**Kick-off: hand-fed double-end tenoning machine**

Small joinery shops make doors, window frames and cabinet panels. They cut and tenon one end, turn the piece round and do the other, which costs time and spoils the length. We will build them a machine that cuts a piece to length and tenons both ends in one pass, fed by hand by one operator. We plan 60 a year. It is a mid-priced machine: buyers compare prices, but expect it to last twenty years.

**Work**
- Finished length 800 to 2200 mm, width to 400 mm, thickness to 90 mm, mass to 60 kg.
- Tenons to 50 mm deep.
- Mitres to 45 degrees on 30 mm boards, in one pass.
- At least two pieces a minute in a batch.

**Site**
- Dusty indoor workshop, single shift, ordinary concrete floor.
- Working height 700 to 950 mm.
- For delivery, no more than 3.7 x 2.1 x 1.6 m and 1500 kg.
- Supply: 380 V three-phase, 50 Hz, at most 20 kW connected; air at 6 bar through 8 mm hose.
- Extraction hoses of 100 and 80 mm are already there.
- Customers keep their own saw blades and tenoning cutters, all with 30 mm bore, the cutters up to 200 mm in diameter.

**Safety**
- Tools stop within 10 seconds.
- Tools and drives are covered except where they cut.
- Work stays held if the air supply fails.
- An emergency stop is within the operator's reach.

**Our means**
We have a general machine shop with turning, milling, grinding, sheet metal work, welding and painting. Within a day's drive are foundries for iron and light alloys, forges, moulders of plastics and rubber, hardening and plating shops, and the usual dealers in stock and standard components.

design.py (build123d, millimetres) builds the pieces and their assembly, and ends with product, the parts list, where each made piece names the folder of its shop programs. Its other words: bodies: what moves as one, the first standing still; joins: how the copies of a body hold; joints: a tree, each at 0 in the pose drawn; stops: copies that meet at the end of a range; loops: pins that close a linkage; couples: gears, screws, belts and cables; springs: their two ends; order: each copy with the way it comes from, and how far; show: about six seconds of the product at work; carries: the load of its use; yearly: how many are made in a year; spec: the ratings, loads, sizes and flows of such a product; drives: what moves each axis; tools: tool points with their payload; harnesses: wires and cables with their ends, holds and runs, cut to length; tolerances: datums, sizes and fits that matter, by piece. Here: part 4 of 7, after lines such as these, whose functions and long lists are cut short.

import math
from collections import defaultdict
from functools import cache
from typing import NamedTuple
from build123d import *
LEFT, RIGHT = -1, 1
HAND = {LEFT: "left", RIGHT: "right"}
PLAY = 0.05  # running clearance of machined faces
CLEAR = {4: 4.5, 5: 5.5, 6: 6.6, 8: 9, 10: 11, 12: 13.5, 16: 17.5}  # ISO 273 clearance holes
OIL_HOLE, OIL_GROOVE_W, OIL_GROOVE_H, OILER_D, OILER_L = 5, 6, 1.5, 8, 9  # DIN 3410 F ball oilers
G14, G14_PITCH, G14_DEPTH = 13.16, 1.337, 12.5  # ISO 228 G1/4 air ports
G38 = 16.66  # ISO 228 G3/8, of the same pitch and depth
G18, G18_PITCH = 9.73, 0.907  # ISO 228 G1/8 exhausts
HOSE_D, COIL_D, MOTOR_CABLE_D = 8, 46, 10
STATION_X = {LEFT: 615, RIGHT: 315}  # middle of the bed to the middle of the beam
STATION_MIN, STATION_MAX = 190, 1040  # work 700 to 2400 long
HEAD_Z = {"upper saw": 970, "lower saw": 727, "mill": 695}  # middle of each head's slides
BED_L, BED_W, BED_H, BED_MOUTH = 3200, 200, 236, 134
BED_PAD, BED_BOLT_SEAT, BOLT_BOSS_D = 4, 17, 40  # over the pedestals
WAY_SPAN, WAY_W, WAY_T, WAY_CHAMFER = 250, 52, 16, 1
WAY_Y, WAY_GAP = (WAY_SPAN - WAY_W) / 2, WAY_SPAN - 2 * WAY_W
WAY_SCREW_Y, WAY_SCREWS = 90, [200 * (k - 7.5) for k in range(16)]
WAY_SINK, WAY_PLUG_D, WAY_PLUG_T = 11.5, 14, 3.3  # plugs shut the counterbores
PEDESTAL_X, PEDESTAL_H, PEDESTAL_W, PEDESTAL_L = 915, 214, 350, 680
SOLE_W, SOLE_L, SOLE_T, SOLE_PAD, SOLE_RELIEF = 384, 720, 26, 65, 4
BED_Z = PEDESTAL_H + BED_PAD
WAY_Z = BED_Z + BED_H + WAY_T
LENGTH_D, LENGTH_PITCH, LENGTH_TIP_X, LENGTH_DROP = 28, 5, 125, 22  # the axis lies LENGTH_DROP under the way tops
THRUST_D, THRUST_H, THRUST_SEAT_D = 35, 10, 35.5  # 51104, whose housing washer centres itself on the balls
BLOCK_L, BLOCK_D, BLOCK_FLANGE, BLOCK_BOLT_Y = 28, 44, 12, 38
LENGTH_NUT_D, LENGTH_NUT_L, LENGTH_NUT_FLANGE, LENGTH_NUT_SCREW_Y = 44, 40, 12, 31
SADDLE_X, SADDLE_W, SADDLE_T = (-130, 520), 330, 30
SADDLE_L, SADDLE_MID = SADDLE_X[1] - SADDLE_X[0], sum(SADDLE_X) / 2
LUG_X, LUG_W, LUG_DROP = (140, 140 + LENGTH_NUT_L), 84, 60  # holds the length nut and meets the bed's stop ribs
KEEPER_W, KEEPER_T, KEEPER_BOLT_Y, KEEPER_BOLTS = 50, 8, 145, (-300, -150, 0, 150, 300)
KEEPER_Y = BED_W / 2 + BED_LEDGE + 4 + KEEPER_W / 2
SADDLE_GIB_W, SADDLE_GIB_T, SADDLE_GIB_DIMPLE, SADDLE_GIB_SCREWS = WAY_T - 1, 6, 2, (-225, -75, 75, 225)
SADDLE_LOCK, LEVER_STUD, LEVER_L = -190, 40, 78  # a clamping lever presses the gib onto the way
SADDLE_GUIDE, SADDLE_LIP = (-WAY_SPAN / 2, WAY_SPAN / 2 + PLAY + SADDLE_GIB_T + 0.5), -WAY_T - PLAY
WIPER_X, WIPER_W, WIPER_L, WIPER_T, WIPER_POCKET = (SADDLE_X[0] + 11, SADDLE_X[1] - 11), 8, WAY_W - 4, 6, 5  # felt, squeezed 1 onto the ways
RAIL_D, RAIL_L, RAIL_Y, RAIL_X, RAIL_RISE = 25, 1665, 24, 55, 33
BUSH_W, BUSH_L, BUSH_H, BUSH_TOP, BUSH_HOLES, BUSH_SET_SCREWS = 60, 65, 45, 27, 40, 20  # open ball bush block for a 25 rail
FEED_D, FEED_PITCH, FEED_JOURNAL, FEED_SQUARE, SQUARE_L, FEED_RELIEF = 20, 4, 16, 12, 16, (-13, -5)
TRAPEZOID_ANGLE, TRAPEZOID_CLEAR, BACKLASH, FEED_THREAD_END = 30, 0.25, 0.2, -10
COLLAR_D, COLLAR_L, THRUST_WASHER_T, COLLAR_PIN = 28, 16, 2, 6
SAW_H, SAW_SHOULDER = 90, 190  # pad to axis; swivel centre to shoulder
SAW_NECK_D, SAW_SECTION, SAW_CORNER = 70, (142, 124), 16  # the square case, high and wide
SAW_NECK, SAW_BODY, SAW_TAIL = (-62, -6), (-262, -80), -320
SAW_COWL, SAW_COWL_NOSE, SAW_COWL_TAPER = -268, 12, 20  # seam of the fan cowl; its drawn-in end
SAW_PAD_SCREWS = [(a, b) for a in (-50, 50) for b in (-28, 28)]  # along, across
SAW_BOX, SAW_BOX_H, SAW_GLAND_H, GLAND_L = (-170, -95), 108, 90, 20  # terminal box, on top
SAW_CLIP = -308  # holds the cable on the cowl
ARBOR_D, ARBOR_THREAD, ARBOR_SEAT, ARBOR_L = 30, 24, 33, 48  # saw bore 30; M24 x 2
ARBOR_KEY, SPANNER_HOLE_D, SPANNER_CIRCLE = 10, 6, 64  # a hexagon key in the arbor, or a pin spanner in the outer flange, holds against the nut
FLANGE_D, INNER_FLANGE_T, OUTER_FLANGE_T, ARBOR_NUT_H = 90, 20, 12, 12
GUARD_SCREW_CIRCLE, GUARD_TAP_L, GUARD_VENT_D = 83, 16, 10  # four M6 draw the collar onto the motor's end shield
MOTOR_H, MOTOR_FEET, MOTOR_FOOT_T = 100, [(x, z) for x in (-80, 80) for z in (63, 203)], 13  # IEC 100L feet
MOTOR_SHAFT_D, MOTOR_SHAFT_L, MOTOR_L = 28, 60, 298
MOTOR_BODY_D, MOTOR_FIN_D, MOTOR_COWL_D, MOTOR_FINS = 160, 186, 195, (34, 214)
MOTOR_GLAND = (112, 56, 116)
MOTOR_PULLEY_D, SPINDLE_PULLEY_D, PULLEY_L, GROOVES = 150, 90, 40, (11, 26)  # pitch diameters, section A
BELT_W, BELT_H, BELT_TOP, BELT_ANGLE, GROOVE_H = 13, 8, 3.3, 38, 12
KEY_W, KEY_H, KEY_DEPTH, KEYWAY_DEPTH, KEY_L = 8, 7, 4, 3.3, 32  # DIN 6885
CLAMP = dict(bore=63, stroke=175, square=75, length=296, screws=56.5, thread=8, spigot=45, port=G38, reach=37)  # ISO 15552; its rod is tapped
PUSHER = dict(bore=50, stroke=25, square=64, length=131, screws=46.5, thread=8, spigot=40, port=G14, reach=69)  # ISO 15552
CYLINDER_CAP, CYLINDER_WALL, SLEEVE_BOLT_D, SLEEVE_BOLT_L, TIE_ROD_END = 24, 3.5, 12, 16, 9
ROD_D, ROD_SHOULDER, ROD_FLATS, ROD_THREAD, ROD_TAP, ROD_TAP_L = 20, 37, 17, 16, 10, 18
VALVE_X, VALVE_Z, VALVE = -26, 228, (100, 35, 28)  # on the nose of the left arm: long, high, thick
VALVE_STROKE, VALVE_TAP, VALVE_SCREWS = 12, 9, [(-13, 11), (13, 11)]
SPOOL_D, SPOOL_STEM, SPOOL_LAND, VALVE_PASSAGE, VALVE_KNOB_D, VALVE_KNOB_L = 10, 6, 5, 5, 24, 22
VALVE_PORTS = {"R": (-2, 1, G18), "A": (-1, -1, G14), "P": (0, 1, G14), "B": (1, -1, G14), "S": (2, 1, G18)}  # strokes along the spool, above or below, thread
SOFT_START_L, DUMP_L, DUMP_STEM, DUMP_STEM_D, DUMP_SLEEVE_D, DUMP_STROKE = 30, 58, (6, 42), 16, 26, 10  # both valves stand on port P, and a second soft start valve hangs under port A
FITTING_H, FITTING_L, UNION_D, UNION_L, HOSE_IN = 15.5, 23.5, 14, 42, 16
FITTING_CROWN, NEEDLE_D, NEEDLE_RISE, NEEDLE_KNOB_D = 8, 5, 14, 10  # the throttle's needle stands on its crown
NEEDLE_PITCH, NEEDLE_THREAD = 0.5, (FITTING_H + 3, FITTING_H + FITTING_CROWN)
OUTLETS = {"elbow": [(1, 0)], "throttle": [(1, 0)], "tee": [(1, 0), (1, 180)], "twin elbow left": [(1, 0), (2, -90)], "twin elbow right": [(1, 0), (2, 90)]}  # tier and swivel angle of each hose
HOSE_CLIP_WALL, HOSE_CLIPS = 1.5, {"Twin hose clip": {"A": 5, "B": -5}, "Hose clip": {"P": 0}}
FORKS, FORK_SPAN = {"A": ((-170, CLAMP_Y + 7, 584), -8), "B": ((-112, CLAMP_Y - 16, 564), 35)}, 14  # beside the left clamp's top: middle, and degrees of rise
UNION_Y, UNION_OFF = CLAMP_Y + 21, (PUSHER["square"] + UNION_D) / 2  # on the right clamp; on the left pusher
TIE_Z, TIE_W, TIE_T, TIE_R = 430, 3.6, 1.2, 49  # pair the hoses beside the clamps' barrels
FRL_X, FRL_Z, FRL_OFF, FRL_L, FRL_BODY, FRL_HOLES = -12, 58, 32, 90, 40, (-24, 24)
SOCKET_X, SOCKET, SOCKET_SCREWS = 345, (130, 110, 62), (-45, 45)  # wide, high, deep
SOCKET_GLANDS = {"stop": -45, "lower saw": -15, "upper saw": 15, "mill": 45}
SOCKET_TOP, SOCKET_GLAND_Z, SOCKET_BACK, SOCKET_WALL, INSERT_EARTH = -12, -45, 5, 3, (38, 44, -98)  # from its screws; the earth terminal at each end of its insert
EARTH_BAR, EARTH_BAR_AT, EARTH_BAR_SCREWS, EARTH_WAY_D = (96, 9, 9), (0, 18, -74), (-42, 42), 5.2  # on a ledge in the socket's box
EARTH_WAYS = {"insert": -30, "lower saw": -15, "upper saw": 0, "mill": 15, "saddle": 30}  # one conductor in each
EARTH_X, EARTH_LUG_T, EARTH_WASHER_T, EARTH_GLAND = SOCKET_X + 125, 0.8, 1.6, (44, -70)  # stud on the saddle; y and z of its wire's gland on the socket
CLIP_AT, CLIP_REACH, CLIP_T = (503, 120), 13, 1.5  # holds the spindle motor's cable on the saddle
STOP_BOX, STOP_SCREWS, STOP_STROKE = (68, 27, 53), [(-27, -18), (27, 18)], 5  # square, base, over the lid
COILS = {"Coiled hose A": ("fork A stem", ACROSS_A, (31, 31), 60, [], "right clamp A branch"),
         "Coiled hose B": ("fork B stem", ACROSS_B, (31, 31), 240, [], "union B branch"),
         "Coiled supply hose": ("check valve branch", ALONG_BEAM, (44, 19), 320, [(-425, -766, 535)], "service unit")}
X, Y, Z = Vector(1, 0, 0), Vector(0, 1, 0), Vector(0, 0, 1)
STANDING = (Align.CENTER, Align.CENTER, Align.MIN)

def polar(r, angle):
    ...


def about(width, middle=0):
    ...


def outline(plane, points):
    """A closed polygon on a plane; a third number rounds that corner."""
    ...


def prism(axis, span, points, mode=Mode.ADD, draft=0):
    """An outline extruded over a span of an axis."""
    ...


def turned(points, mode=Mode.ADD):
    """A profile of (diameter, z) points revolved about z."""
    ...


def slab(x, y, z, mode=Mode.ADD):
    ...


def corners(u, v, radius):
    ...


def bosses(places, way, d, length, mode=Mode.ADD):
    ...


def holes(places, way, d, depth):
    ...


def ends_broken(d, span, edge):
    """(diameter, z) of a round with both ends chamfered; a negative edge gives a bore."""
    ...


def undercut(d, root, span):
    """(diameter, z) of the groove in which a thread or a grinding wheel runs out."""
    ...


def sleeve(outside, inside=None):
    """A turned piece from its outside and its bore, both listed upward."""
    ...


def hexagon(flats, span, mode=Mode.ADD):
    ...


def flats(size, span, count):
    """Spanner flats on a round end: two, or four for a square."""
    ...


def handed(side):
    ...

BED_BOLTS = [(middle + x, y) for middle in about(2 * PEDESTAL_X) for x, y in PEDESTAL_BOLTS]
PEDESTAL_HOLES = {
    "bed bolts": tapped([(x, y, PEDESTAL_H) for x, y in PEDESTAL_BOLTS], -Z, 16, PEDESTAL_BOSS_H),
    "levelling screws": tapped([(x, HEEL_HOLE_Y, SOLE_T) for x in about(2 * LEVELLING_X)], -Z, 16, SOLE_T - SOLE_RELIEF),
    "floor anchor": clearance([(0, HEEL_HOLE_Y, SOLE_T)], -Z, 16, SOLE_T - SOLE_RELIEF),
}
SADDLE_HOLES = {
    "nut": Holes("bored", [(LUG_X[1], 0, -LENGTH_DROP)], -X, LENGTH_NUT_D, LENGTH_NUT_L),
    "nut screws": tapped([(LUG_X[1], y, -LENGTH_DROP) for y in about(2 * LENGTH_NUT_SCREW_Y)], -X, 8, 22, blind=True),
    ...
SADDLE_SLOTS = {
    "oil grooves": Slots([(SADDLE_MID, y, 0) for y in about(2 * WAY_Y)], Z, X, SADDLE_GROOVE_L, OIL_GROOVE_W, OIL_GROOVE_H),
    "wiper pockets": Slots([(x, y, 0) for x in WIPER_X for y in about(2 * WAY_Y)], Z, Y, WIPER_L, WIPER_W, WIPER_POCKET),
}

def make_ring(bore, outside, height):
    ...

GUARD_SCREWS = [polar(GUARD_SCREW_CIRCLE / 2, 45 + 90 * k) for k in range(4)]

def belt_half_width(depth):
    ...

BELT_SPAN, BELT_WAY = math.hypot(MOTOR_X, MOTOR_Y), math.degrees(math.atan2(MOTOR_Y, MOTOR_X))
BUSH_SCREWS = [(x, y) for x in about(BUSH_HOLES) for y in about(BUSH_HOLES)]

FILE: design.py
@cache
def make_saw_motor():
    high, wide = SAW_SECTION[0] / 2, SAW_SECTION[1] / 2
    half = [(high - SAW_CORNER, -wide), (high, SAW_CORNER - wide), (high, wide - SAW_CORNER), (high - SAW_CORNER, wide)]
    section = [(sense * x, sense * y, 6) for sense in (1, -1) for x, y in half]
    with BuildPart() as motor:
        prism(Z, (SAW_TAIL + SAW_COWL_NOSE, SAW_NECK[0]), section)
        fillet(motor.edges().group_by(Axis.Z)[-1], 4)
        prism(Z, (SAW_TAIL + SAW_COWL_NOSE, SAW_TAIL), section, draft=SAW_COWL_TAPER)
        with BuildSketch(Plane.XY.offset(SAW_COWL)):  # seam of the cowl, which covers fan and brake
            Rectangle(*SAW_SECTION)
            offset(outline(Plane.XY, section), -1, mode=Mode.SUBTRACT)
        extrude(amount=1.5, mode=Mode.SUBTRACT)
        for way in (X, -X):
            bosses([way * high + Vector(0, y, SAW_COWL - 10) for y in about(60)], way, 9, 3)  # cowl screws
        with BuildSketch(Plane.XY.offset(SAW_BODY[0])):  # cooling grooves
            with GridLocations(2 * high, 10, 2, 9):
                Rectangle(12, 5)
            with GridLocations(10, 2 * wide, 10, 2):
                Rectangle(5, 12)
        extrude(amount=SAW_BODY[1] - SAW_BODY[0], mode=Mode.SUBTRACT)
        with BuildSketch(Plane.XY.offset(SAW_TAIL)):  # fan grille
            for radius in (50, 39, 28, 17):
                Circle(radius + 3.5)
                Circle(radius - 3.5, mode=Mode.SUBTRACT)
            with PolarLocations(0, 3):
                Rectangle(2 * high, 5, mode=Mode.SUBTRACT)
        extrude(amount=8, mode=Mode.SUBTRACT)
        bosses([(0, 0, SAW_NECK[0])], Z, SAW_NECK_D, SAW_NECK[1] - SAW_NECK[0])
        holes([(x, y, SAW_NECK[0]) for x, y in GUARD_SCREWS], -Z, 6, GUARD_TAP_L)
        slab(about(80), (-SAW_H, -50), about(126, -SAW_SHOULDER))  # mounting pad
        holes([(x, -SAW_H, z - SAW_SHOULDER) for z, x in SAW_PAD_SCREWS], Y, 8, 18)
        holes([(0, -wide, SAW_CLIP + CLIP_REACH)], Y, 5, 12)
        prism(X, (high - 8, SAW_BOX_H), corners(about(72), SAW_BOX, 6))
        bosses([(SAW_GLAND_H, 0, SAW_BOX[0])], -Z, 22, GLAND_L)
        turned([(0, -240), (84, -240), (84, -95), (40.2, -95), (40.2, 0), (0, 0)], Mode.SUBTRACT)
    return motor.part


@cache
def make_saw_arbor():
    with BuildPart() as arbor:
        turned([(0, -239.8), (83.6, -239.8), (83.6, -95.2), (40, -95.2), (40, 0), (ARBOR_D - 0.02, 0), (ARBOR_D - 0.02, ARBOR_SEAT), (ARBOR_THREAD, ARBOR_SEAT), (ARBOR_THREAD, ARBOR_L), (0, ARBOR_L)])
        slab(about(KEY_W), (0, ARBOR_D / 2 + KEY_H - KEY_DEPTH), (0, INNER_FLANGE_T - 3))
        hexagon(ARBOR_KEY, (ARBOR_L - ARBOR_KEY, ARBOR_L), Mode.SUBTRACT)
    return arbor.part


@cache
def make_spindle_motor():
    low, high = MOTOR_FINS
    with BuildPart() as motor:
        turned([(0, 1), (70, 1), (76, 10), (MOTOR_BODY_D + 8, 12, 8), (MOTOR_BODY_D + 8, low), (MOTOR_BODY_D, low), (MOTOR_BODY_D, high), (0, high)])
        bosses([(0, -MOTOR_BODY_D / 2, (low + high) / 2)], -Y, 26, 15)  # seat of the lifting eye
        bosses([(*polar(MOTOR_BODY_D / 2 + 5, 90 * k), 16) for k in range(4)], Z, 16, low - 16)  # lugs of the end shield
        turned([(0, high), (MOTOR_COWL_D, high), (MOTOR_COWL_D, 256), (MOTOR_COWL_D - 8, 260), (MOTOR_COWL_D - 8, 280, 10), (150, 293), (140, MOTOR_L), (0, MOTOR_L)])  # fan cowl
        bosses([(0, 2 - MOTOR_COWL_D / 2, high + 14)], -Y, 9, 5)  # cowl screw
        for foot in (-1, 1):
            slab((foot * 55, foot * 98), (MOTOR_H - MOTOR_FOOT_T, MOTOR_H), (MOTOR_FEET[0][1] - 18, MOTOR_FEET[1][1] + 18))
            slab((foot * 50, foot * 62), (50, MOTOR_H), (MOTOR_FEET[0][1] - 18, high))
        holes([(x, MOTOR_H, z) for x, z in MOTOR_FEET], -Y, 12, MOTOR_FOOT_T)
        prism(X, (70, 100), corners(about(60), about(66, MOTOR_GLAND[2]), 6))
        prism(X, (98, 125), corners(about(76), about(80, MOTOR_GLAND[2]), 10))  # terminal box
        prism(X, (125, 134), corners(about(66), about(70, MOTOR_GLAND[2]), 12))
        bosses([MOTOR_GLAND], -Y, 22, 20)
        with BuildSketch(Plane.XY.offset(90)):  # rating plate
            Circle(MOTOR_FIN_D / 2 + 1)
            Circle(MOTOR_FIN_D / 2 - 1, mode=Mode.SUBTRACT)
            Polygon((0, 0), polar(MOTOR_FIN_D, -68), polar(MOTOR_FIN_D, -38), align=None, mode=Mode.INTERSECT)
        extrude(amount=78)
        turned([(0, 0), (35.2, 0), (35.2, 50), (90, 50), (90, 200), (0, 200)], Mode.SUBTRACT)
        with BuildSketch(Plane.XY.offset(low)):
            with PolarLocations(MOTOR_FIN_D / 2 - 8, 36):
                Rectangle(16, 4)
            with Locations((0, 8 - MOTOR_FIN_D / 2)):
                Rectangle(18, 16)
        extrude(amount=high - low)
        holes([(0, -MOTOR_BODY_D / 2, (low + high) / 2)], -Y, 8, 15)
        with BuildSketch(Plane.XY.offset(MOTOR_L)):
            with Locations(*[(13 * i, 13 * j) for i in range(-5, 6) for j in range(-5, 6) if math.hypot(i, j) < 4.7]):
                Rectangle(9, 9)
        extrude(amount=-8, mode=Mode.SUBTRACT)
    return motor.part


@cache
def make_left_motor(make_right):
    with BuildPart() as motor:  # the terminal box is on the other side
        add(make_right())
        handed(LEFT)
    return motor.part


@cache
def make_motor_shaft():
    with BuildPart() as shaft:
        turned([(0, -MOTOR_SHAFT_L), (MOTOR_SHAFT_D, -MOTOR_SHAFT_L), (MOTOR_SHAFT_D, 0), (35, 0), (35, 50.2), (89.6, 50.2), (89.6, 199.8), (0, 199.8)])
        slab(about(KEY_W), (10, MOTOR_SHAFT_D / 2 + KEY_H - KEY_DEPTH), (5 - MOTOR_SHAFT_L, -5))
        holes([(0, 0, -MOTOR_SHAFT_L)], Z, 10, 22)
    return shaft.part


@cache
def make_belt():
    slope = 90 + math.degrees(math.asin((MOTOR_PULLEY_D - SPINDLE_PULLEY_D) / 2 / BELT_SPAN))
    small = [Vector(polar(SPINDLE_PULLEY_D / 2, angle)) for angle in (-slope, 180, slope)]
    large = [Vector(polar(MOTOR_PULLEY_D / 2, angle)) + X * BELT_SPAN for angle in (slope, 0, -slope)]
    section = [(BELT_TOP, -BELT_W / 2), (BELT_TOP, BELT_W / 2), (BELT_TOP - BELT_H, belt_half_width(BELT_H)), (BELT_TOP - BELT_H, -belt_half_width(BELT_H))]
    with BuildPart() as belt:
        with BuildLine() as pitch_line:
            Line(small[2], large[0])
            ThreePointArc(*large)
            Line(large[2], small[0])
            ThreePointArc(*small)
        sweep(outline(Plane(small[2], x_dir=small[2], z_dir=large[0] - small[2]), section), pitch_line.wire())
    return belt.part


@cache
def make_ball_knob():  # DIN 319 C32
    with BuildPart() as knob:
        with Locations((0, 0, 13)):
            Sphere(16)
        split(bisect_by=Plane.XY)
        holes([(0, 0, 0)], Z, 8, 14.5)
    return knob.part


@cache
def make_clamping_lever():
    with BuildPart() as lever:
        prism(X, about(14), [(0, 15), (LEVER_L, 38, 4), (LEVER_L, 48, 4), (0, 28)])
        fillet(lever.edges().filter_by(lambda e: abs(e.center().X) > 1 and e.center().Y > 1), 3)
        turned([(0, -LEVER_STUD), (6.8, -LEVER_STUD), (8, 0.6 - LEVER_STUD), (8, 0), (16, 0), (16, 8), (22, 8), (19, 33, 2), (10, 33), (10, 32), (0, 32)])
        hexagon(4, (29, 32), Mode.SUBTRACT)
    return lever.part


@cache
def make_ball_bush_block():
    sole = BUSH_TOP - BUSH_H
    with BuildPart() as block:
        prism(Y, about(BUSH_L), corners(about(BUSH_W), (sole, BUSH_TOP), 1.5))
        holes([(0, -BUSH_L / 2, 0)], Y, RAIL_D + PLAY, BUSH_L)
        prism(Y, about(BUSH_L), [(-6, -9), (-10.5, sole), (10.5, sole), (6, -9)], Mode.SUBTRACT)  # passes the rail's posts
        holes([(x, y, BUSH_TOP) for x, y in BUSH_SCREWS], -Z, 6, 12)
        for way in (X, -X):  # sunk set screws hold the bush and take up its play
            seats = [way * (BUSH_W / 2) + Y * y for y in about(BUSH_SET_SCREWS)]
            holes(seats, -way, 6, 1)
            with BuildSketch(*[Plane(seat, z_dir=-way) for seat in seats]) as sockets:
                RegularPolygon(1.5, 6, major_radius=False)
            extrude(sockets.sketch, 4, dir=-way, mode=Mode.SUBTRACT)
    return block.part


@cache
def make_cylinder_caps(square, length, screws, thread, spigot, port, **_):
    """Both end caps on their tie rods. z = 0 is the front face, and the ports face +y."""
    rods = [(x, y) for x in about(screws) for y in about(screws)]
    with BuildPart() as caps:
        bosses([(x, y, -CYLINDER_CAP) for x, y in rods], -Z, thread, length - 2 * CYLINDER_CAP)
        for face, inward, bolt, boss in ((0, -1, thread, 14), (-length, 1, SLEEVE_BOLT_D, 4)):
            middle = face + inward * CYLINDER_CAP / 2
            prism(Z, about(CYLINDER_CAP, middle), corners(about(square), about(square), 7))
            bosses([Z * face], -inward * Z, spigot, boss)
            holes([(x, y, face) for x, y in rods], inward * Z, bolt, SLEEVE_BOLT_L)
            holes([(0, square / 2, middle)], -Y, port, G14_DEPTH)
            holes([(0, square / 2 - 10, middle)], inward * Z, 4, CYLINDER_CAP / 2)
        bosses([(x, y, SLEEVE_BOLT_L - length) for x, y in rods], -Z, thread, TIE_ROD_END)
        holes([(0, 0, -CYLINDER_CAP)], Z, ROD_D + 2 * PLAY, CYLINDER_CAP + 14)
        holes([(0, 0, -length)], -Z, spigot - 8, 4)
    return caps.part


@cache
def make_sleeve_bolt(thread, **_):
    with BuildPart() as bolt:  # draws a cylinder's rear cap onto its tie rod
        add(make_ring(thread, SLEEVE_BOLT_D, SLEEVE_BOLT_L))
        hexagon(thread + 0.2, (SLEEVE_BOLT_L - 4, SLEEVE_BOLT_L), Mode.SUBTRACT)
    return bolt.part


@cache
def make_cylinder_barrel(bore, length, screws, thread, **_):
    with BuildPart() as barrel:
        with BuildSketch(Plane.XY.offset(-CYLINDER_CAP)):
            Circle(bore / 2 + CYLINDER_WALL)
            with PolarLocations(0, 2, 45, 180):
                SlotCenterToCenter(screws * math.sqrt(2), thread + 5)  # lobes over the tie rods
            with GridLocations(screws, screws, 2, 2):
                Circle(thread / 2 + PLAY, mode=Mode.SUBTRACT)
            Circle(bore / 2, mode=Mode.SUBTRACT)
        extrude(amount=2 * CYLINDER_CAP - length)
    return barrel.part


@cache
def make_cylinder_rod(bore, stroke, length, reach, **_):
    back, front = CYLINDER_CAP - length, -CYLINDER_CAP - stroke
    with BuildPart() as rod:
        sleeve([(bore - 0.2, back), (bore - 0.2, front), (ROD_D, front), (ROD_D, ROD_SHOULDER)])
        flats(ROD_FLATS, (ROD_SHOULDER - 8, ROD_SHOULDER), 2)
        if reach > ROD_SHOULDER:
            bosses([Z * ROD_SHOULDER], Z, ROD_THREAD, reach - ROD_SHOULDER)
        else:
            holes([Z * reach], -Z, ROD_TAP, ROD_TAP_L)
    return rod.part


@cache
def make_fitting(kind, port=G14):
    """A push-in elbow, throttle, twin elbow or branch tee; the first hose goes in along y."""
    mouths = [(Z * tier * FITTING_H, Y.rotate(Axis.Z, angle)) for tier, angle in OUTLETS[kind]]
    top = mouths[-1][0].Z
    with BuildPart() as fitting:
        turned([(0, -7), (port, -7), (port, 0), (13, 0), (13, top + FITTING_CROWN, 3), (0, top + FITTING_CROWN)])
        hexagon({G14: 16, G38: 19}[port], (0, 5))
        for at, way in mouths:
            bosses([at], way, 14, FITTING_L)
        for at, way in mouths:
            holes([at], way, 5, FITTING_L)
            holes([at + way * FITTING_L], -way, HOSE_D, HOSE_IN)
        holes([Z * top], -Z, 4.5, top + 7)
        if kind == "throttle":
            holes([Z * top], Z, NEEDLE_D, FITTING_CROWN)
    return fitting.part


@cache
def make_throttle_needle():
    cone, crown = NEEDLE_THREAD
    with BuildPart() as needle:
        turned([(0, FITTING_H), (NEEDLE_D, cone), (NEEDLE_D, crown + NEEDLE_RISE - 5), (NEEDLE_KNOB_D, crown + NEEDLE_RISE - 5), (NEEDLE_KNOB_D, crown + NEEDLE_RISE, 1), (0, crown + NEEDLE_RISE)])
        hexagon(NEEDLE_KNOB_D, (crown, crown + 3))  # lock nut
    return needle.part


@cache
def make_straight_fitting():
    with BuildPart() as fitting:
        turned([(0, -7), (G14, -7), (G14, 0), (14, 0), (14, FITTING_L), (0, FITTING_L)])
        hexagon(16, (0, 5))
        Hole(5 / 2)
        holes([Z * FITTING_L], -Z, HOSE_D, HOSE_IN)
    return fitting.part


@cache
def make_union():
    with BuildPart() as union:
        turned([(5, 0), (UNION_D, 0), (UNION_D, UNION_L / 2 - 3), (12, UNION_L / 2 - 3), (12, UNION_L / 2), (HOSE_D, UNION_L / 2), (HOSE_D, UNION_L / 2 - HOSE_IN), (5, UNION_L / 2 - HOSE_IN)])
        mirror(about=Plane.XY)
    return union.part


@cache
def make_fork():
    mouths = [Vector(0, y, -UNION_L / 2) for y in about(FORK_SPAN)]
    with BuildPart() as fork:
        with BuildSketch(Plane.XY.offset(-UNION_L / 2)):
            SlotCenterToCenter(FORK_SPAN, UNION_D, rotation=90)
        extrude(amount=UNION_L / 2 + 4)
        Cylinder(6.5, UNION_L / 2, align=STANDING)
        holes([*mouths, Z * (UNION_L / 2 - HOSE_IN)], Z, HOSE_D, HOSE_IN)
        holes([*mouths, -Z], Z, 5, UNION_L / 2)
        slab(about(6), about(FORK_SPAN + 6), about(4), Mode.SUBTRACT)
    return fork.part


def two_arcs(start, leaving, end, arriving):
    """Two tangent arcs from one point and direction to the next."""
    chord = end - start
    lead = chord.dot(leaving + arriving)
    arm = chord.length**2 / (lead + math.sqrt(lead**2 + 2 * (1 - leaving.dot(arriving)) * chord.length**2))
    joint = (start + leaving * arm + end - arriving * arm) / 2
    return Edge.make_tangent_arc(start, leaving, joint), Edge.make_tangent_arc(joint, joint - start - leaving * arm, end)


def coil_plane(start, *way):
    """A recoil hose's own coordinates: z runs from the mouth of its first fitting to that of its last."""
    return Plane(PORTS[start][1], z_dir=PORTS[way[-1]][1] - PORTS[start][1])


def coil_line(start, spine, pitches, phase, tail, end):
    """The middle line of a recoil hose. The turns that carry more of its weight are drawn further apart."""
    (_, first, leaves), (_, last, returns), axis = PORTS[start], PORTS[end], Edge.make_spline(list(map(Vector, spine)))
    turns, nodes = 2 * axis.length / sum(pitches), [(first, leaves)]
    steps = round(3 * turns)
    for part in (k / steps for k in range(steps + 1)):
        pitch = pitches[0] + part * (pitches[1] - pitches[0])
        t = part * (pitches[0] + pitch) / sum(pitches)
        out = (last - first).cross(Z).cross(axis % t).normalized().rotate(Axis((0, 0, 0), axis % t), phase + 360 * turns * part)
        nodes.append((axis @ t + out * (COIL_D / 2), ((axis % t) * pitch + (axis % t).cross(out) * math.pi * COIL_D).normalized()))
    nodes += [*[(Vector(at), (last - nodes[-1][0]).normalized()) for at in tail], (last, -returns)]
    arcs = [arc for near, far in zip(nodes, nodes[1:]) for arc in two_arcs(*near, *far)]
    return [Edge.make_line(first - leaves * HOSE_IN, first), *arcs, Edge.make_line(last, last - returns * HOSE_IN)]


@cache
def make_coiled_hose(piece):
    line = [coil_plane(*COILS[piece]).to_local_coords(edge) for edge in coil_line(*COILS[piece])]
    with BuildPart() as hose:
        with BuildSketch(Plane(line[0] @ 0, z_dir=line[0] % 0)):
            Circle(HOSE_D / 2)
            Circle(5 / 2, mode=Mode.SUBTRACT)
        sweep(path=Wire(line), clean=False)
    return hose.part


@cache
def make_hose_clip(d, *bores):
    high = d + 2 * HOSE_CLIP_WALL
    half = max(bores) + high / 2
    with BuildPart() as clip:
        prism(Y, about(12), [(-half, 0), (half, 0), (half, high, 5), (-half, high, 5)])
        holes([(x, -6, high / 2) for x in bores], Y, d, 12)
    return clip.part


@cache
def make_hose_tie():
    """Crossed between its two hoses. z is the axis of the barrel that its mount sticks to."""
    barrel = CLAMP["bore"] / 2 + CYLINDER_WALL
    with BuildPart() as tie:
        slab(about(10), (0, barrel + 5), about(16))
        Hole(barrel)
        with Locations(*[Y * r for r in about(HOSE_D + TIE_T, TIE_R)]):
            Cylinder(HOSE_D / 2 + TIE_T, TIE_W)
            Hole(HOSE_D / 2)
        slab(about(5), about(5, TIE_R + HOSE_D + 3.5), about(6))
    return tie.part


@cache
def make_union_tie():
    """Round the pusher's barrel and the check valve."""
    rod, lobe = PUSHER["screws"] / 2, (PUSHER["thread"] + 5) / 2
    with BuildPart() as tie:
        with BuildSketch():
            core = Polygon((-rod, -rod), (rod, -rod), (rod, rod), (0, UNION_OFF + UNION_D / 2 - lobe), (-rod, rod), align=None)
            offset(amount=lobe + TIE_T)
            offset(core, lobe, mode=Mode.SUBTRACT)
        extrude(amount=TIE_W / 2, both=True)
        with Locations(Y * UNION_OFF):
            Hole(UNION_D / 2)
    return tie.part


@cache
def make_cable_clip(d):
    """The cable runs along x over the origin, and the screw is at +y."""
    with BuildPart() as clip:
        slab(about(12), (0, CLIP_REACH + 6), (0, 2 * CLIP_T))
        bosses([(-6, 0, d / 2 + CLIP_T)], X, d + 2 * CLIP_T, 12)
        holes([(-6, 0, d / 2 + CLIP_T)], X, d, 12)
        holes([(0, CLIP_REACH, 0)], Z, CLEAR[5], 2 * CLIP_T)
    return clip.part


@cache
def make_stop_box():
    side, base, _ = STOP_BOX
    with BuildPart() as box:
        prism(Z, (0, base), corners(about(side), about(side), 5))
        prism(Z, (2.5, base), corners(about(side - 5), about(side - 5), 3), Mode.SUBTRACT)
        holes([(-x, y, 0) for x, y in STOP_SCREWS], Z, CLEAR[4], base)
        bosses([(0, -side / 2, base / 2)], -Y, 20, GLAND_L)
    return box.part


@cache
def make_stop_lid():
    side, base, top = STOP_BOX
    with BuildPart() as lid:
        prism(Z, (base, top), corners(about(side), about(side), 5))
        fillet(lid.edges().group_by(Axis.Z)[-1], 2)
        bosses([Z * top], Z, 30, 11)
        holes([Z * (top - 15)], Z, 22.1, 5 + STOP_STROKE)
        holes([Z * (top - 15)], Z, 18.1, 26)
    return lid.part


@cache
def make_stop_button():
    foot, top = STOP_BOX[2] - 15 + STOP_STROKE, STOP_BOX[2] + 39
    with BuildPart() as button:
        turned([(0, foot), (22, foot), (22, foot + 5), (18, foot + 5), (18, top - 19), (40, top - 19, 1.5), (40, top, 9), (0, top)])
    return button.part


VALVE_MOUTHS = {port: (Vector(strokes * VALVE_STROKE, up * VALVE[1] / 2), Y * up, d) for port, (strokes, up, d) in VALVE_PORTS.items()}
SPOOL_LANDS = [about(SPOOL_LAND, strokes * VALVE_STROKE) for strokes in (-2.5, -0.5, 1.5, 3.5)]  # pushed in, P feeds B and A blows off; drawn out, P feeds A


@cache
def make_hand_valve():
    """The spool lies along x."""
    end = -SPOOL_LANDS[-1][1]
    with BuildPart() as valve:
        prism(Z, about(VALVE[2]), corners(about(VALVE[0]), about(VALVE[1]), 2))
        for mouth, out, d in VALVE_MOUTHS.values():
            holes([mouth], -out, d, VALVE_TAP)
            holes([mouth], -out, VALVE_PASSAGE, VALVE[1] / 2)
        with Locations(*VALVE_SCREWS):
            Hole(CLEAR[4] / 2)
        holes([X * end], X, SPOOL_D + PLAY, -2 * end)
        holes([X * end], -X, SPOOL_STEM + PLAY, VALVE[0] / 2)
    return valve.part


@cache
def make_valve_spool():
    end = -VALVE[0] / 2 - VALVE_KNOB_L
    lands = [point for span in SPOOL_LANDS for point in undercut(SPOOL_STEM, SPOOL_D, span)]
    with BuildPart() as spool:
        sleeve([(VALVE_KNOB_D, end, 5), (VALVE_KNOB_D, end + 8), (14, end + 11), (14, end + 18), (SPOOL_STEM, end + 18), *lands[:-1]])
    return spool.part


def inline_valve(length):
    """The thread under, and the passage and the port in, a valve body that stands on z = 0."""
    bosses([(0, 0, 0)], -Z, G14, 7)
    Hole(VALVE_PASSAGE / 2)
    holes([Z * length], -Z, G14, G14_DEPTH)


@cache
def make_soft_start_valve():
    with BuildPart() as valve:
        hexagon(19, (0, SOFT_START_L))
        bosses([Z * 10], Y, 8, 18)  # sets the time of filling
        inline_valve(SOFT_START_L)
    return valve.part


def padlock_eye(x, y, z):
    prism(X, x, corners(y, z, 2))
    holes([(x[0], y[1] - 8, z[1] - 7)], X, 7, x[1] - x[0])


@cache
def make_dump_valve():
    with BuildPart() as valve:
        Cylinder(DUMP_STEM_D / 2, DUMP_L, align=STANDING)
        for span in ((0, DUMP_STEM[0]), (DUMP_STEM[1], DUMP_L)):
            hexagon(19, span)
        padlock_eye((0.5, 3.5), (7, 30), (DUMP_STEM[1] + 1, DUMP_L - 1))
        inline_valve(DUMP_L)
    return valve.part


@cache
def make_dump_valve_sleeve():
    span = DUMP_STEM[0], DUMP_STEM[1] - DUMP_STROKE
    with BuildPart() as slider:  # pushed up, it shuts the supply off and vents all behind it; the eyes then take a padlock
        sleeve(ends_broken(DUMP_SLEEVE_D, span, 1), [(DUMP_STEM_D + PLAY, z) for z in span])
        padlock_eye((-3.5, -0.5), (11, 30), (span[0] + 10, DUMP_L - 1 - DUMP_STROKE))
    return slider.part


@cache
def make_silencer():
    with BuildPart() as silencer:
        sleeve([(G18, -6), (G18, 0), (13, 0), (13, 9), (10, 24), (4, 24), (4, 33), (8, 33), (8, 39, 1)])
        hexagon(14, (0, 7))
        hexagon(8, (24, 27))  # locks the needle
        holes([-Z * 6], Z, VALVE_PASSAGE, 24)
    return silencer.part


FRL_AXES = about(FRL_L - FRL_BODY)  # filter-regulator, lubricator


@cache
def make_service_unit():
    with BuildPart() as unit:
        for x in FRL_AXES:
            prism(Z, (-18, 16), corners(about(FRL_BODY, x), about(FRL_BODY, -FRL_OFF), 7))
        slab(about(14), (-FRL_OFF - 12, 0), about(24))
        prism(Y, (-3, 0), corners(about(16), about(2 * FRL_HOLES[1] + 14), 4))  # wall bracket
        holes([(0, 0, z) for z in FRL_HOLES], -Y, CLEAR[5], 3)
        bosses([(FRL_AXES[0], -FRL_OFF, 16)], Z, 30, 36)  # regulator knob
        bosses([(FRL_AXES[1], -FRL_OFF, 16)], Z, 16, 18)  # drip dome
        bosses([(FRL_AXES[1], -FRL_OFF, 34)], Z, 9, 12)
        bosses([(FRL_AXES[0], -FRL_OFF, 0)], -Y, 14, FRL_BODY / 2 + 14)
        for end in (-1, 1):
            holes([(end * FRL_L / 2, -FRL_OFF, 0)], -end * X, G14, G14_DEPTH)
        holes([(-FRL_L / 2, -FRL_OFF, 0)], X, 6, FRL_L)
    return unit.part


@cache
def make_service_bowl():
    with BuildPart() as bowl:
        turned([(0, 0), (32, 0), (32, -58, 11), (8, -58), (8, -74), (0, -74)])
    return bowl.part


@cache
def make_gauge_case():
    with BuildPart() as case:
        turned([(0, 0), (42, 0, 4), (42, 24), (36, 24), (36, 20), (0, 20)])
    return case.part


@cache
def make_gauge_dial():
    with BuildPart() as dial:
        Cylinder(18, 2, align=STANDING)
        with Locations((0, 0, 2)):
            with PolarLocations(14.5, 11, -45, 297):
                Box(4, 0.8, 0.8, mode=Mode.SUBTRACT)
        prism(Z, (2, 3), [polar(14, 225), polar(3, 0), polar(3, 90)])
    return dial.part


SOCKET_LID_SCREWS = [(x, SOCKET[2] / 2, SOCKET_TOP) for x in about(SOCKET[0] - 12)]


@cache
def make_motor_socket():
    (wide, high, deep), (_, bar_y, ledge) = SOCKET, EARTH_BAR_AT
    with BuildPart() as socket:
        prism(Y, (0, SOCKET_BACK), corners(about(wide), (SOCKET_TOP - 10, 10), 5))
        prism(Z, (-high, SOCKET_TOP), [(-wide / 2, 0), (wide / 2, 0), (wide / 2, deep, 6), (-wide / 2, deep, 6)])
        prism(Z, (SOCKET_WALL - high, SOCKET_TOP), corners(about(wide - 2 * SOCKET_WALL), (SOCKET_BACK + 2, deep - SOCKET_WALL), 3), Mode.SUBTRACT)
        bosses(SOCKET_LID_SCREWS, -Z, 9, 12)
        slab(about(EARTH_BAR[0]), (0, bar_y + EARTH_BAR[1] / 2), (ledge - 12, ledge))
        holes([(x, bar_y, ledge) for x in EARTH_BAR_SCREWS], -Z, 4, 9)
        prism(Z, (-high - 14, -high), corners(about(94), about(43, deep / 2), 5))
        prism(Z, (-high - 14, -high), corners(about(84), about(34, deep / 2), 3), Mode.SUBTRACT)
        slab(about(84), about(34, deep / 2), (-high, INSERT_EARTH[2]))  # the back of the insert
        bosses([(x, deep, SOCKET_GLAND_Z) for x in SOCKET_GLANDS.values()], Y, 22, GLAND_L)
        for end in (-1, 1):
            bosses([(end * wide / 2, *EARTH_GLAND)], end * X, 15, GLAND_L / 2)
        holes([(x, 0, 0) for x in SOCKET_SCREWS], Y, CLEAR[6], SOCKET_BACK)
    return socket.part


@cache
def make_socket_lid():
    with BuildPart() as lid:
        prism(Z, (SOCKET_TOP, SOCKET_TOP + SOCKET_WALL), corners(about(SOCKET[0]), (SOCKET_BACK, SOCKET[2]), 6))
        bosses(SOCKET_LID_SCREWS, Z, 8, SOCKET_WALL + 3)  # heads of its captive screws
    return lid.part


@cache
def make_earth_bar():
    _, wide, high = EARTH_BAR
    with BuildPart() as bar:
        Box(*EARTH_BAR, align=STANDING)
        holes([(x, wide / 2, high / 2) for x in EARTH_WAYS.values()], -Y, EARTH_WAY_D, wide)
        holes([X * x for x in EARTH_BAR_SCREWS], Z, CLEAR[4], high)
        bosses([(x, 0, high) for x in EARTH_WAYS.values()], Z, 7, 4)  # clamping screws
        slab(about(EARTH_BAR[0]), about(1), (high + 2.5, high + 4), Mode.SUBTRACT)
    return bar.part


# ======================================================================== Places, bodies and the order of assembly

PLACES, BODIES = defaultdict(list), defaultdict(list, frame=[])
ORDER, JOINS, JOINTS, STOPS, LOOPS, COUPLES, DRIVES, SPRINGS, TOOLS = ([] for _ in range(9))
PORTS, HOLDS, FRAMES = {}, {}, {}  # where hoses and cables end (copy, point, way out), what holds them, and the units that they run on


class Frame:
    """Coordinates of a unit: an origin, and the sense of each axis in the machine."""

    def __init__(self, origin=(0, 0, 0), senses=(1, 1, 1)):
        self.origin, self.senses = Vector(origin), senses

    def way(self, vector):
        return Vector(*[sense * v + 0 for sense, v in zip(self.senses, Vector(vector))])

    def point(self, at):
        return self.origin + self.way(at)

    def inner(self, at, senses=(1, 1, 1)):
        return Frame(self.point(at), tuple(self.way(senses)))

    def at(self, at=(0, 0, 0), z=Z, y=None, x=None):
        """The place of a piece whose own y axis, and z or x axis, point these ways."""
        y = self.way(y or (Y if abs(z.Z) > 0.99 else Z))
        z = self.way(x).cross(y) if x else self.way(z)
        return Plane(self.point(at), x_dir=y.cross(z), z_dir=z).location


class Bench:
    """Steps of assembly in a unit's coordinates: on the machine, or aside as a named group."""

    def __init__(self, frame, body, name=None, steps=None):
        self.frame, self.body, self.name = frame, body, name
        self.steps = steps if steps is not None else [] if name else ORDER

    def on(self, body, frame=None):
        return Bench(frame or self.frame, body, self.name, self.steps)

    def copy(self, piece, at=(0, 0, 0), z=Z, **axes):
        PLACES[piece].append(self.frame.at(at, z, **axes))
        BODIES[self.body].append(f"{piece}-{len(PLACES[piece])}")
        return BODIES[self.body][-1]

    def step(self, copies, *moves, **words):
        """The moves lead from the copies' place outward."""
        moves = [self.frame.way(move) for move in moves]
        way = {"path": moves} if len(moves) > 1 else {"from": moves[0].normalized(), "travel": moves[0].length} if moves else {}
        self.steps.append({"put": copies, **way, **words})
        return copies

    def put(self, piece, at=(0, 0, 0), z=Z, come=None, **axes):
        return self.step([self.copy(piece, at, z, **axes)], *(come if isinstance(come, list) else [come] if come else []))[0]

    def row(self, piece, places, z, travel, **axes):
        """Screws, pins or washers that come along their own axis."""
        return self.step([self.copy(piece, at, z, **axes) for at in places], z * travel)

    def caps(self, d, length, places, z):
        return self.row(f"Cap screw M{d}x{length}", places, z, length + 5)

    def bolts(self, d, length, places, z):
        return self.row(f"Hex bolt M{d}x{length}", places, z, length + 5)

    def mount(self, group, *moves):
        ORDER.append({"group": group.name, "steps": group.steps})
        self.step([f"@{group.name}"], *moves)

    def joint(self, name, kind, at, axis, span=None, **words):
        """A joint on this bench's body; gives the bench of the body that it moves."""
        JOINTS.append({"name": name, "type": kind, "on": self.body, "moves": name, "at": self.frame.point(at), "axis": self.frame.way(axis), **({"range": span} if span else {}), **words})
        return self.on(name)

    def port(self, name, copy, at, out):
        PORTS[name] = (copy, self.frame.point(at), self.frame.way(out))

    def hold(self, name, at, along, **by):
        HOLDS[name] = {**by, "at": self.frame.point(at), "along": self.frame.way(along)}

    def clip(self, name, d, at, out, toward_screw, along):
        copy = self.put(f"Cable clip {d}", at, out, out * 20, y=toward_screw)
        self.caps(5, 12, [Vector(at) + toward_screw * CLIP_REACH + out * 2 * CLIP_T], out)
        self.hold(name, Vector(at) + out * (d / 2 + CLIP_T), along, by=copy)


def joint_named(name):
    return next(joint for joint in JOINTS if joint["name"] == name)


def stops(name, *pairs):
    STOPS.extend({"joint": name, "at": at, "between": pair} for at, pair in zip(joint_named(name)["range"], pairs))


def wound(travel, pitch=FEED_PITCH):
    """Degrees of a screw for so much travel: turning it about the slide's own axis draws the nut backward."""
    return -travel * 360 / pitch


def lift_end(side, head, end):
    """That head wound to the lower (0) or the upper (1) end of its lift."""
    lift = f"{HAND[side]} {head} lift"
    return {f"{lift} screw": wound(joint_named(lift)["range"][end])}


def lead_screw(slide, nut, screw, pitch):
    joint_named(f"{slide} screw")["range"] = sorted(wound(travel, pitch) for travel in joint_named(slide)["range"])
    COUPLES.append({"follows": slide, "drive": f"{slide} screw", "ratio": -pitch / 360, "between": [nut, screw]})


def gib_screws(bench, length, tips, way, face):
    """Gib screws with their lock nuts, which bear on the face so far from the tips."""
    bench.row("Nut M8", [Vector(tip) + way * face for tip in tips], way, 10)
    return bench.bolts(8, length, [Vector(tip) + way * length for tip in tips], way)


def fit_feed_screw(bench, piece, size, at, way, nut, nut_size):
    """Winds a screw into its nut; gives its copy, and the way that its pin hole then points."""
    kind, number = nut.rsplit("-", 1)
    seat, origin, axis = Plane(PLACES[kind][int(number) - 1]), bench.frame.point(at), bench.frame.way(way)
    middle = (seat.from_local_coords(nut_size.screw) - origin).dot(axis)
    pin = bench.frame.way(seat.x_dir.rotate(Axis((0, 0, 0), axis), 270 - 360 * (middle - FEED_THREAD_END) / FEED_PITCH))
    screw, = bench.step([bench.copy(piece, at, way, y=pin)], way * (size.thread + FEED_D), lead=FEED_PITCH, at=origin)
    return screw, pin


def pinned_collar(bench, screw, pin_way, at, way):
    collar = bench.put("Screw collar", at, way, way * 70, y=pin_way)
    outward = pin_way * math.copysign(1, pin_way.dot(Vector(at)))
    pin = bench.put("Spring pin", Vector(at) + way * (COLLAR_L / 2) - outward * (COLLAR_D / 2), outward, outward * (COLLAR_D + 2), y=way)
    JOINS.extend([[pin, screw, "press"], [pin, collar, "press"]])

def fit_oilers(bench, casting, *seats):
    for row in seats:
        JOINS.extend([oiler, casting, "press"] for oiler in bench.row("Oiler", row.places, -row.way, OILER_L + 3))


def fit_stop_pin(bench, slide, seat, length):
    pin = bench.put(f"Stop pin {length}", Vector(seat.places[0]) + seat.way * seat.depth, -seat.way, -seat.way * 20)
    JOINS.append([pin, slide, "press"])
    return pin


def fit_frame():
    bench = Bench(Frame(), "frame")
    bed = bench.put("Bed", Z * BED_Z)
    bench.row("Pedestal", [(x, 0, 0) for x in about(2 * PEDESTAL_X)], Z, -50)
    bench.bolts(16, 45, [(x, y, BED_Z + BED_BOLT_SEAT) for x, y in BED_BOLTS], Z)
    heels = [Vector(at) + X * x for x in about(2 * PEDESTAL_X) for at in PEDESTAL_HOLES["levelling screws"].places]
    bench.row("Nut M16", heels, Z, 20)
    bench.bolts(16, 60, [at + Z * (60 - SOLE_T) for at in heels], Z)  # they take the twist out of the bed
    for sense in (-1, 1):
        way = bench.put("Way", (0, sense * WAY_Y, WAY_Z - WAY_T), Z, Z * 50, y=Y * sense)
        seats = [Vector(x, sense * WAY_SCREW_Y, WAY_Z - WAY_SINK) for x in WAY_SCREWS]
        bench.caps(8, 20, seats, Z)
        JOINS.extend([plug, way, "press"] for plug in bench.row("Way plug", [seat + Z * 8 for seat in seats], Z, 10))
    return bed, way


def fit_earth_bar(hand, box, socket):
    seat, (_, wide, high) = Vector(EARTH_BAR_AT), EARTH_BAR
    bar = box.put("Earth bar", seat, come=Z * 100)
    box.caps(4, 16, [seat + (x, 0, high) for x in EARTH_BAR_SCREWS], Z)
    entries = {"insert": ((-INSERT_EARTH[0], *INSERT_EARTH[1:]), Z), "saddle": ((SOCKET[0] / 2 - SOCKET_WALL, *EARTH_GLAND), -X),
               **{head: ((SOCKET_GLANDS[head], SOCKET[2] - SOCKET_WALL, SOCKET_GLAND_Z), -Y) for head in HEAD_Z}}
    for way, x in EARTH_WAYS.items():
        box.port(f"{hand} {way} earth entry", socket, *entries[way])
        box.port(f"{hand} {way} earth bar", bar, seat + (x, wide / 2, high / 2), Y)
    box.put("Socket lid", come=[Z * 3, Y * 60])


def fit_saddle(side, bed, rear_way):
    hand, frame = HAND[side], Frame((side * STATION_X[side], 0, WAY_Z), (side, 1, 1))
    name = f"{hand} station"
    station = Bench(frame, "frame").joint(name, "slide", (0, 0, -LENGTH_DROP), X, [STATION_MIN - STATION_X[side], STATION_MAX - STATION_X[side]])
    aside = Bench(frame, name, f"{hand} saddle")
    saddle = aside.put(f"Saddle {hand}")
    nut = aside.put("Length nut", (LUG_X[1], 0, -LENGTH_DROP), X, X * 400, y=Y)
    aside.caps(8, 30, [(LUG_X[1] + LENGTH_NUT_FLANGE, y, -LENGTH_DROP) for y in about(2 * LENGTH_NUT_SCREW_Y)], X)
    fit_oilers(aside, saddle, SADDLE_HOLES["oilers"])
    wipers = aside.row("Way wiper", [Vector(at) + Z * WIPER_POCKET for at in SADDLE_SLOTS["wiper pockets"].places], -Z, 30)
    JOINS.extend([wiper, saddle, "glue"] for wiper in wipers)
    station.mount(aside, Z * 100)
    seat, under = WAY_SPAN / 2 + PLAY + SADDLE_GIB_T - SADDLE_GIB_DIMPLE, SADDLE_LIP - KEEPER_T
    gib = station.put("Saddle gib", (SADDLE_MID, WAY_SPAN / 2 + PLAY, -WAY_T / 2), Y, -Z * 40, y=-Z * side)
    gib_screws(station, 45, [(SADDLE_MID + x, seat, -WAY_T / 2) for x in SADDLE_GIB_SCREWS], Y, SADDLE_W / 2 - seat)
    station.put("Clamping lever", (SADDLE_MID + SADDLE_LOCK, seat + LEVER_STUD, -WAY_T / 2), Y, Y * LEVER_STUD, y=-Z)
    for sense in (-1, 1):
        station.put("Keeper", (SADDLE_MID, sense * KEEPER_Y, under), Z, -Z * 40, y=Y * sense)
    station.bolts(10, 25, [(SADDLE_MID + x, y, under) for x in KEEPER_BOLTS for y in about(2 * KEEPER_BOLT_Y)], -Z)
    joint_named(name)["holds_by"] = [gib, rear_way]
    stops(name, [saddle, bed], [saddle, bed])

    end = Bench(Frame((side * BED_L / 2, 0, WAY_Z - LENGTH_DROP), (side, 1, 1)), "frame")
    turning = end.joint(f"{name} screw", "hinge", (0, 0, 0), X)
    screw = turning.put("Length screw", (0, 0, 0), X, X * 1500)
    end.step([turning.copy("Thrust bearing shaft side", X, X), end.copy("Thrust bearing housing side", X * (THRUST_H + 1), -X)], X * 80)
    end.put("Bearing block", (0, 0, 0), X, X * 80, y=Y)
    end.bolts(10, 30, [(BLOCK_FLANGE, y, 0) for y in about(2 * BLOCK_BOLT_Y)], X)
    end.step([turning.copy("Thrust bearing shaft side", X * BLOCK_L, -X), end.copy("Thrust bearing housing side", X * (BLOCK_L - THRUST_H), X)], X * 60)
    turning.put("Lock nut M20", X * BLOCK_L, X, X * 50)
    lead_screw(name, nut, screw, LENGTH_PITCH)

    socket = station.put("Motor socket", (SOCKET_X, SADDLE_W / 2, SADDLE_T / 2), Z, Y * 60)
    station.caps(6, 16, [(SOCKET_X + x, SADDLE_W / 2 + SOCKET_BACK, SADDLE_T / 2) for x in SOCKET_SCREWS], Y)
    for head, x in SOCKET_GLANDS.items():
        station.port(f"{hand} {head} socket", socket, (SOCKET_X + x, SADDLE_W / 2 + SOCKET[2] + GLAND_L, SADDLE_T / 2 + SOCKET_GLAND_Z), Y)
    fit_earth_bar(hand, station.on(name, frame.inner((SOCKET_X, SADDLE_W / 2, SADDLE_T / 2))), socket)
    earth = Vector(EARTH_X, SADDLE_W / 2, SADDLE_T / 2)
    station.put("Earth lock washer", earth + Y * EARTH_LUG_T, Y, Y * 20)
    stud, = station.bolts(6, 12, [earth + Y * (EARTH_LUG_T + EARTH_WASHER_T)], Y)
    station.port(f"{hand} earth stud", stud, earth, -Z)
    station.port(f"{hand} earth gland", socket, (SOCKET_X + SOCKET[0] / 2 + GLAND_L / 2, SADDLE_W / 2 + EARTH_GLAND[0], SADDLE_T / 2 + EARTH_GLAND[1]), X)
    station.clip(f"{hand} saddle clip", MOTOR_CABLE_D, (*CLIP_AT, SADDLE_T), Z, -X, Y)
    FRAMES[name] = frame.inner(Z * SADDLE_T)
    return station.on(name, FRAMES[name]), saddle
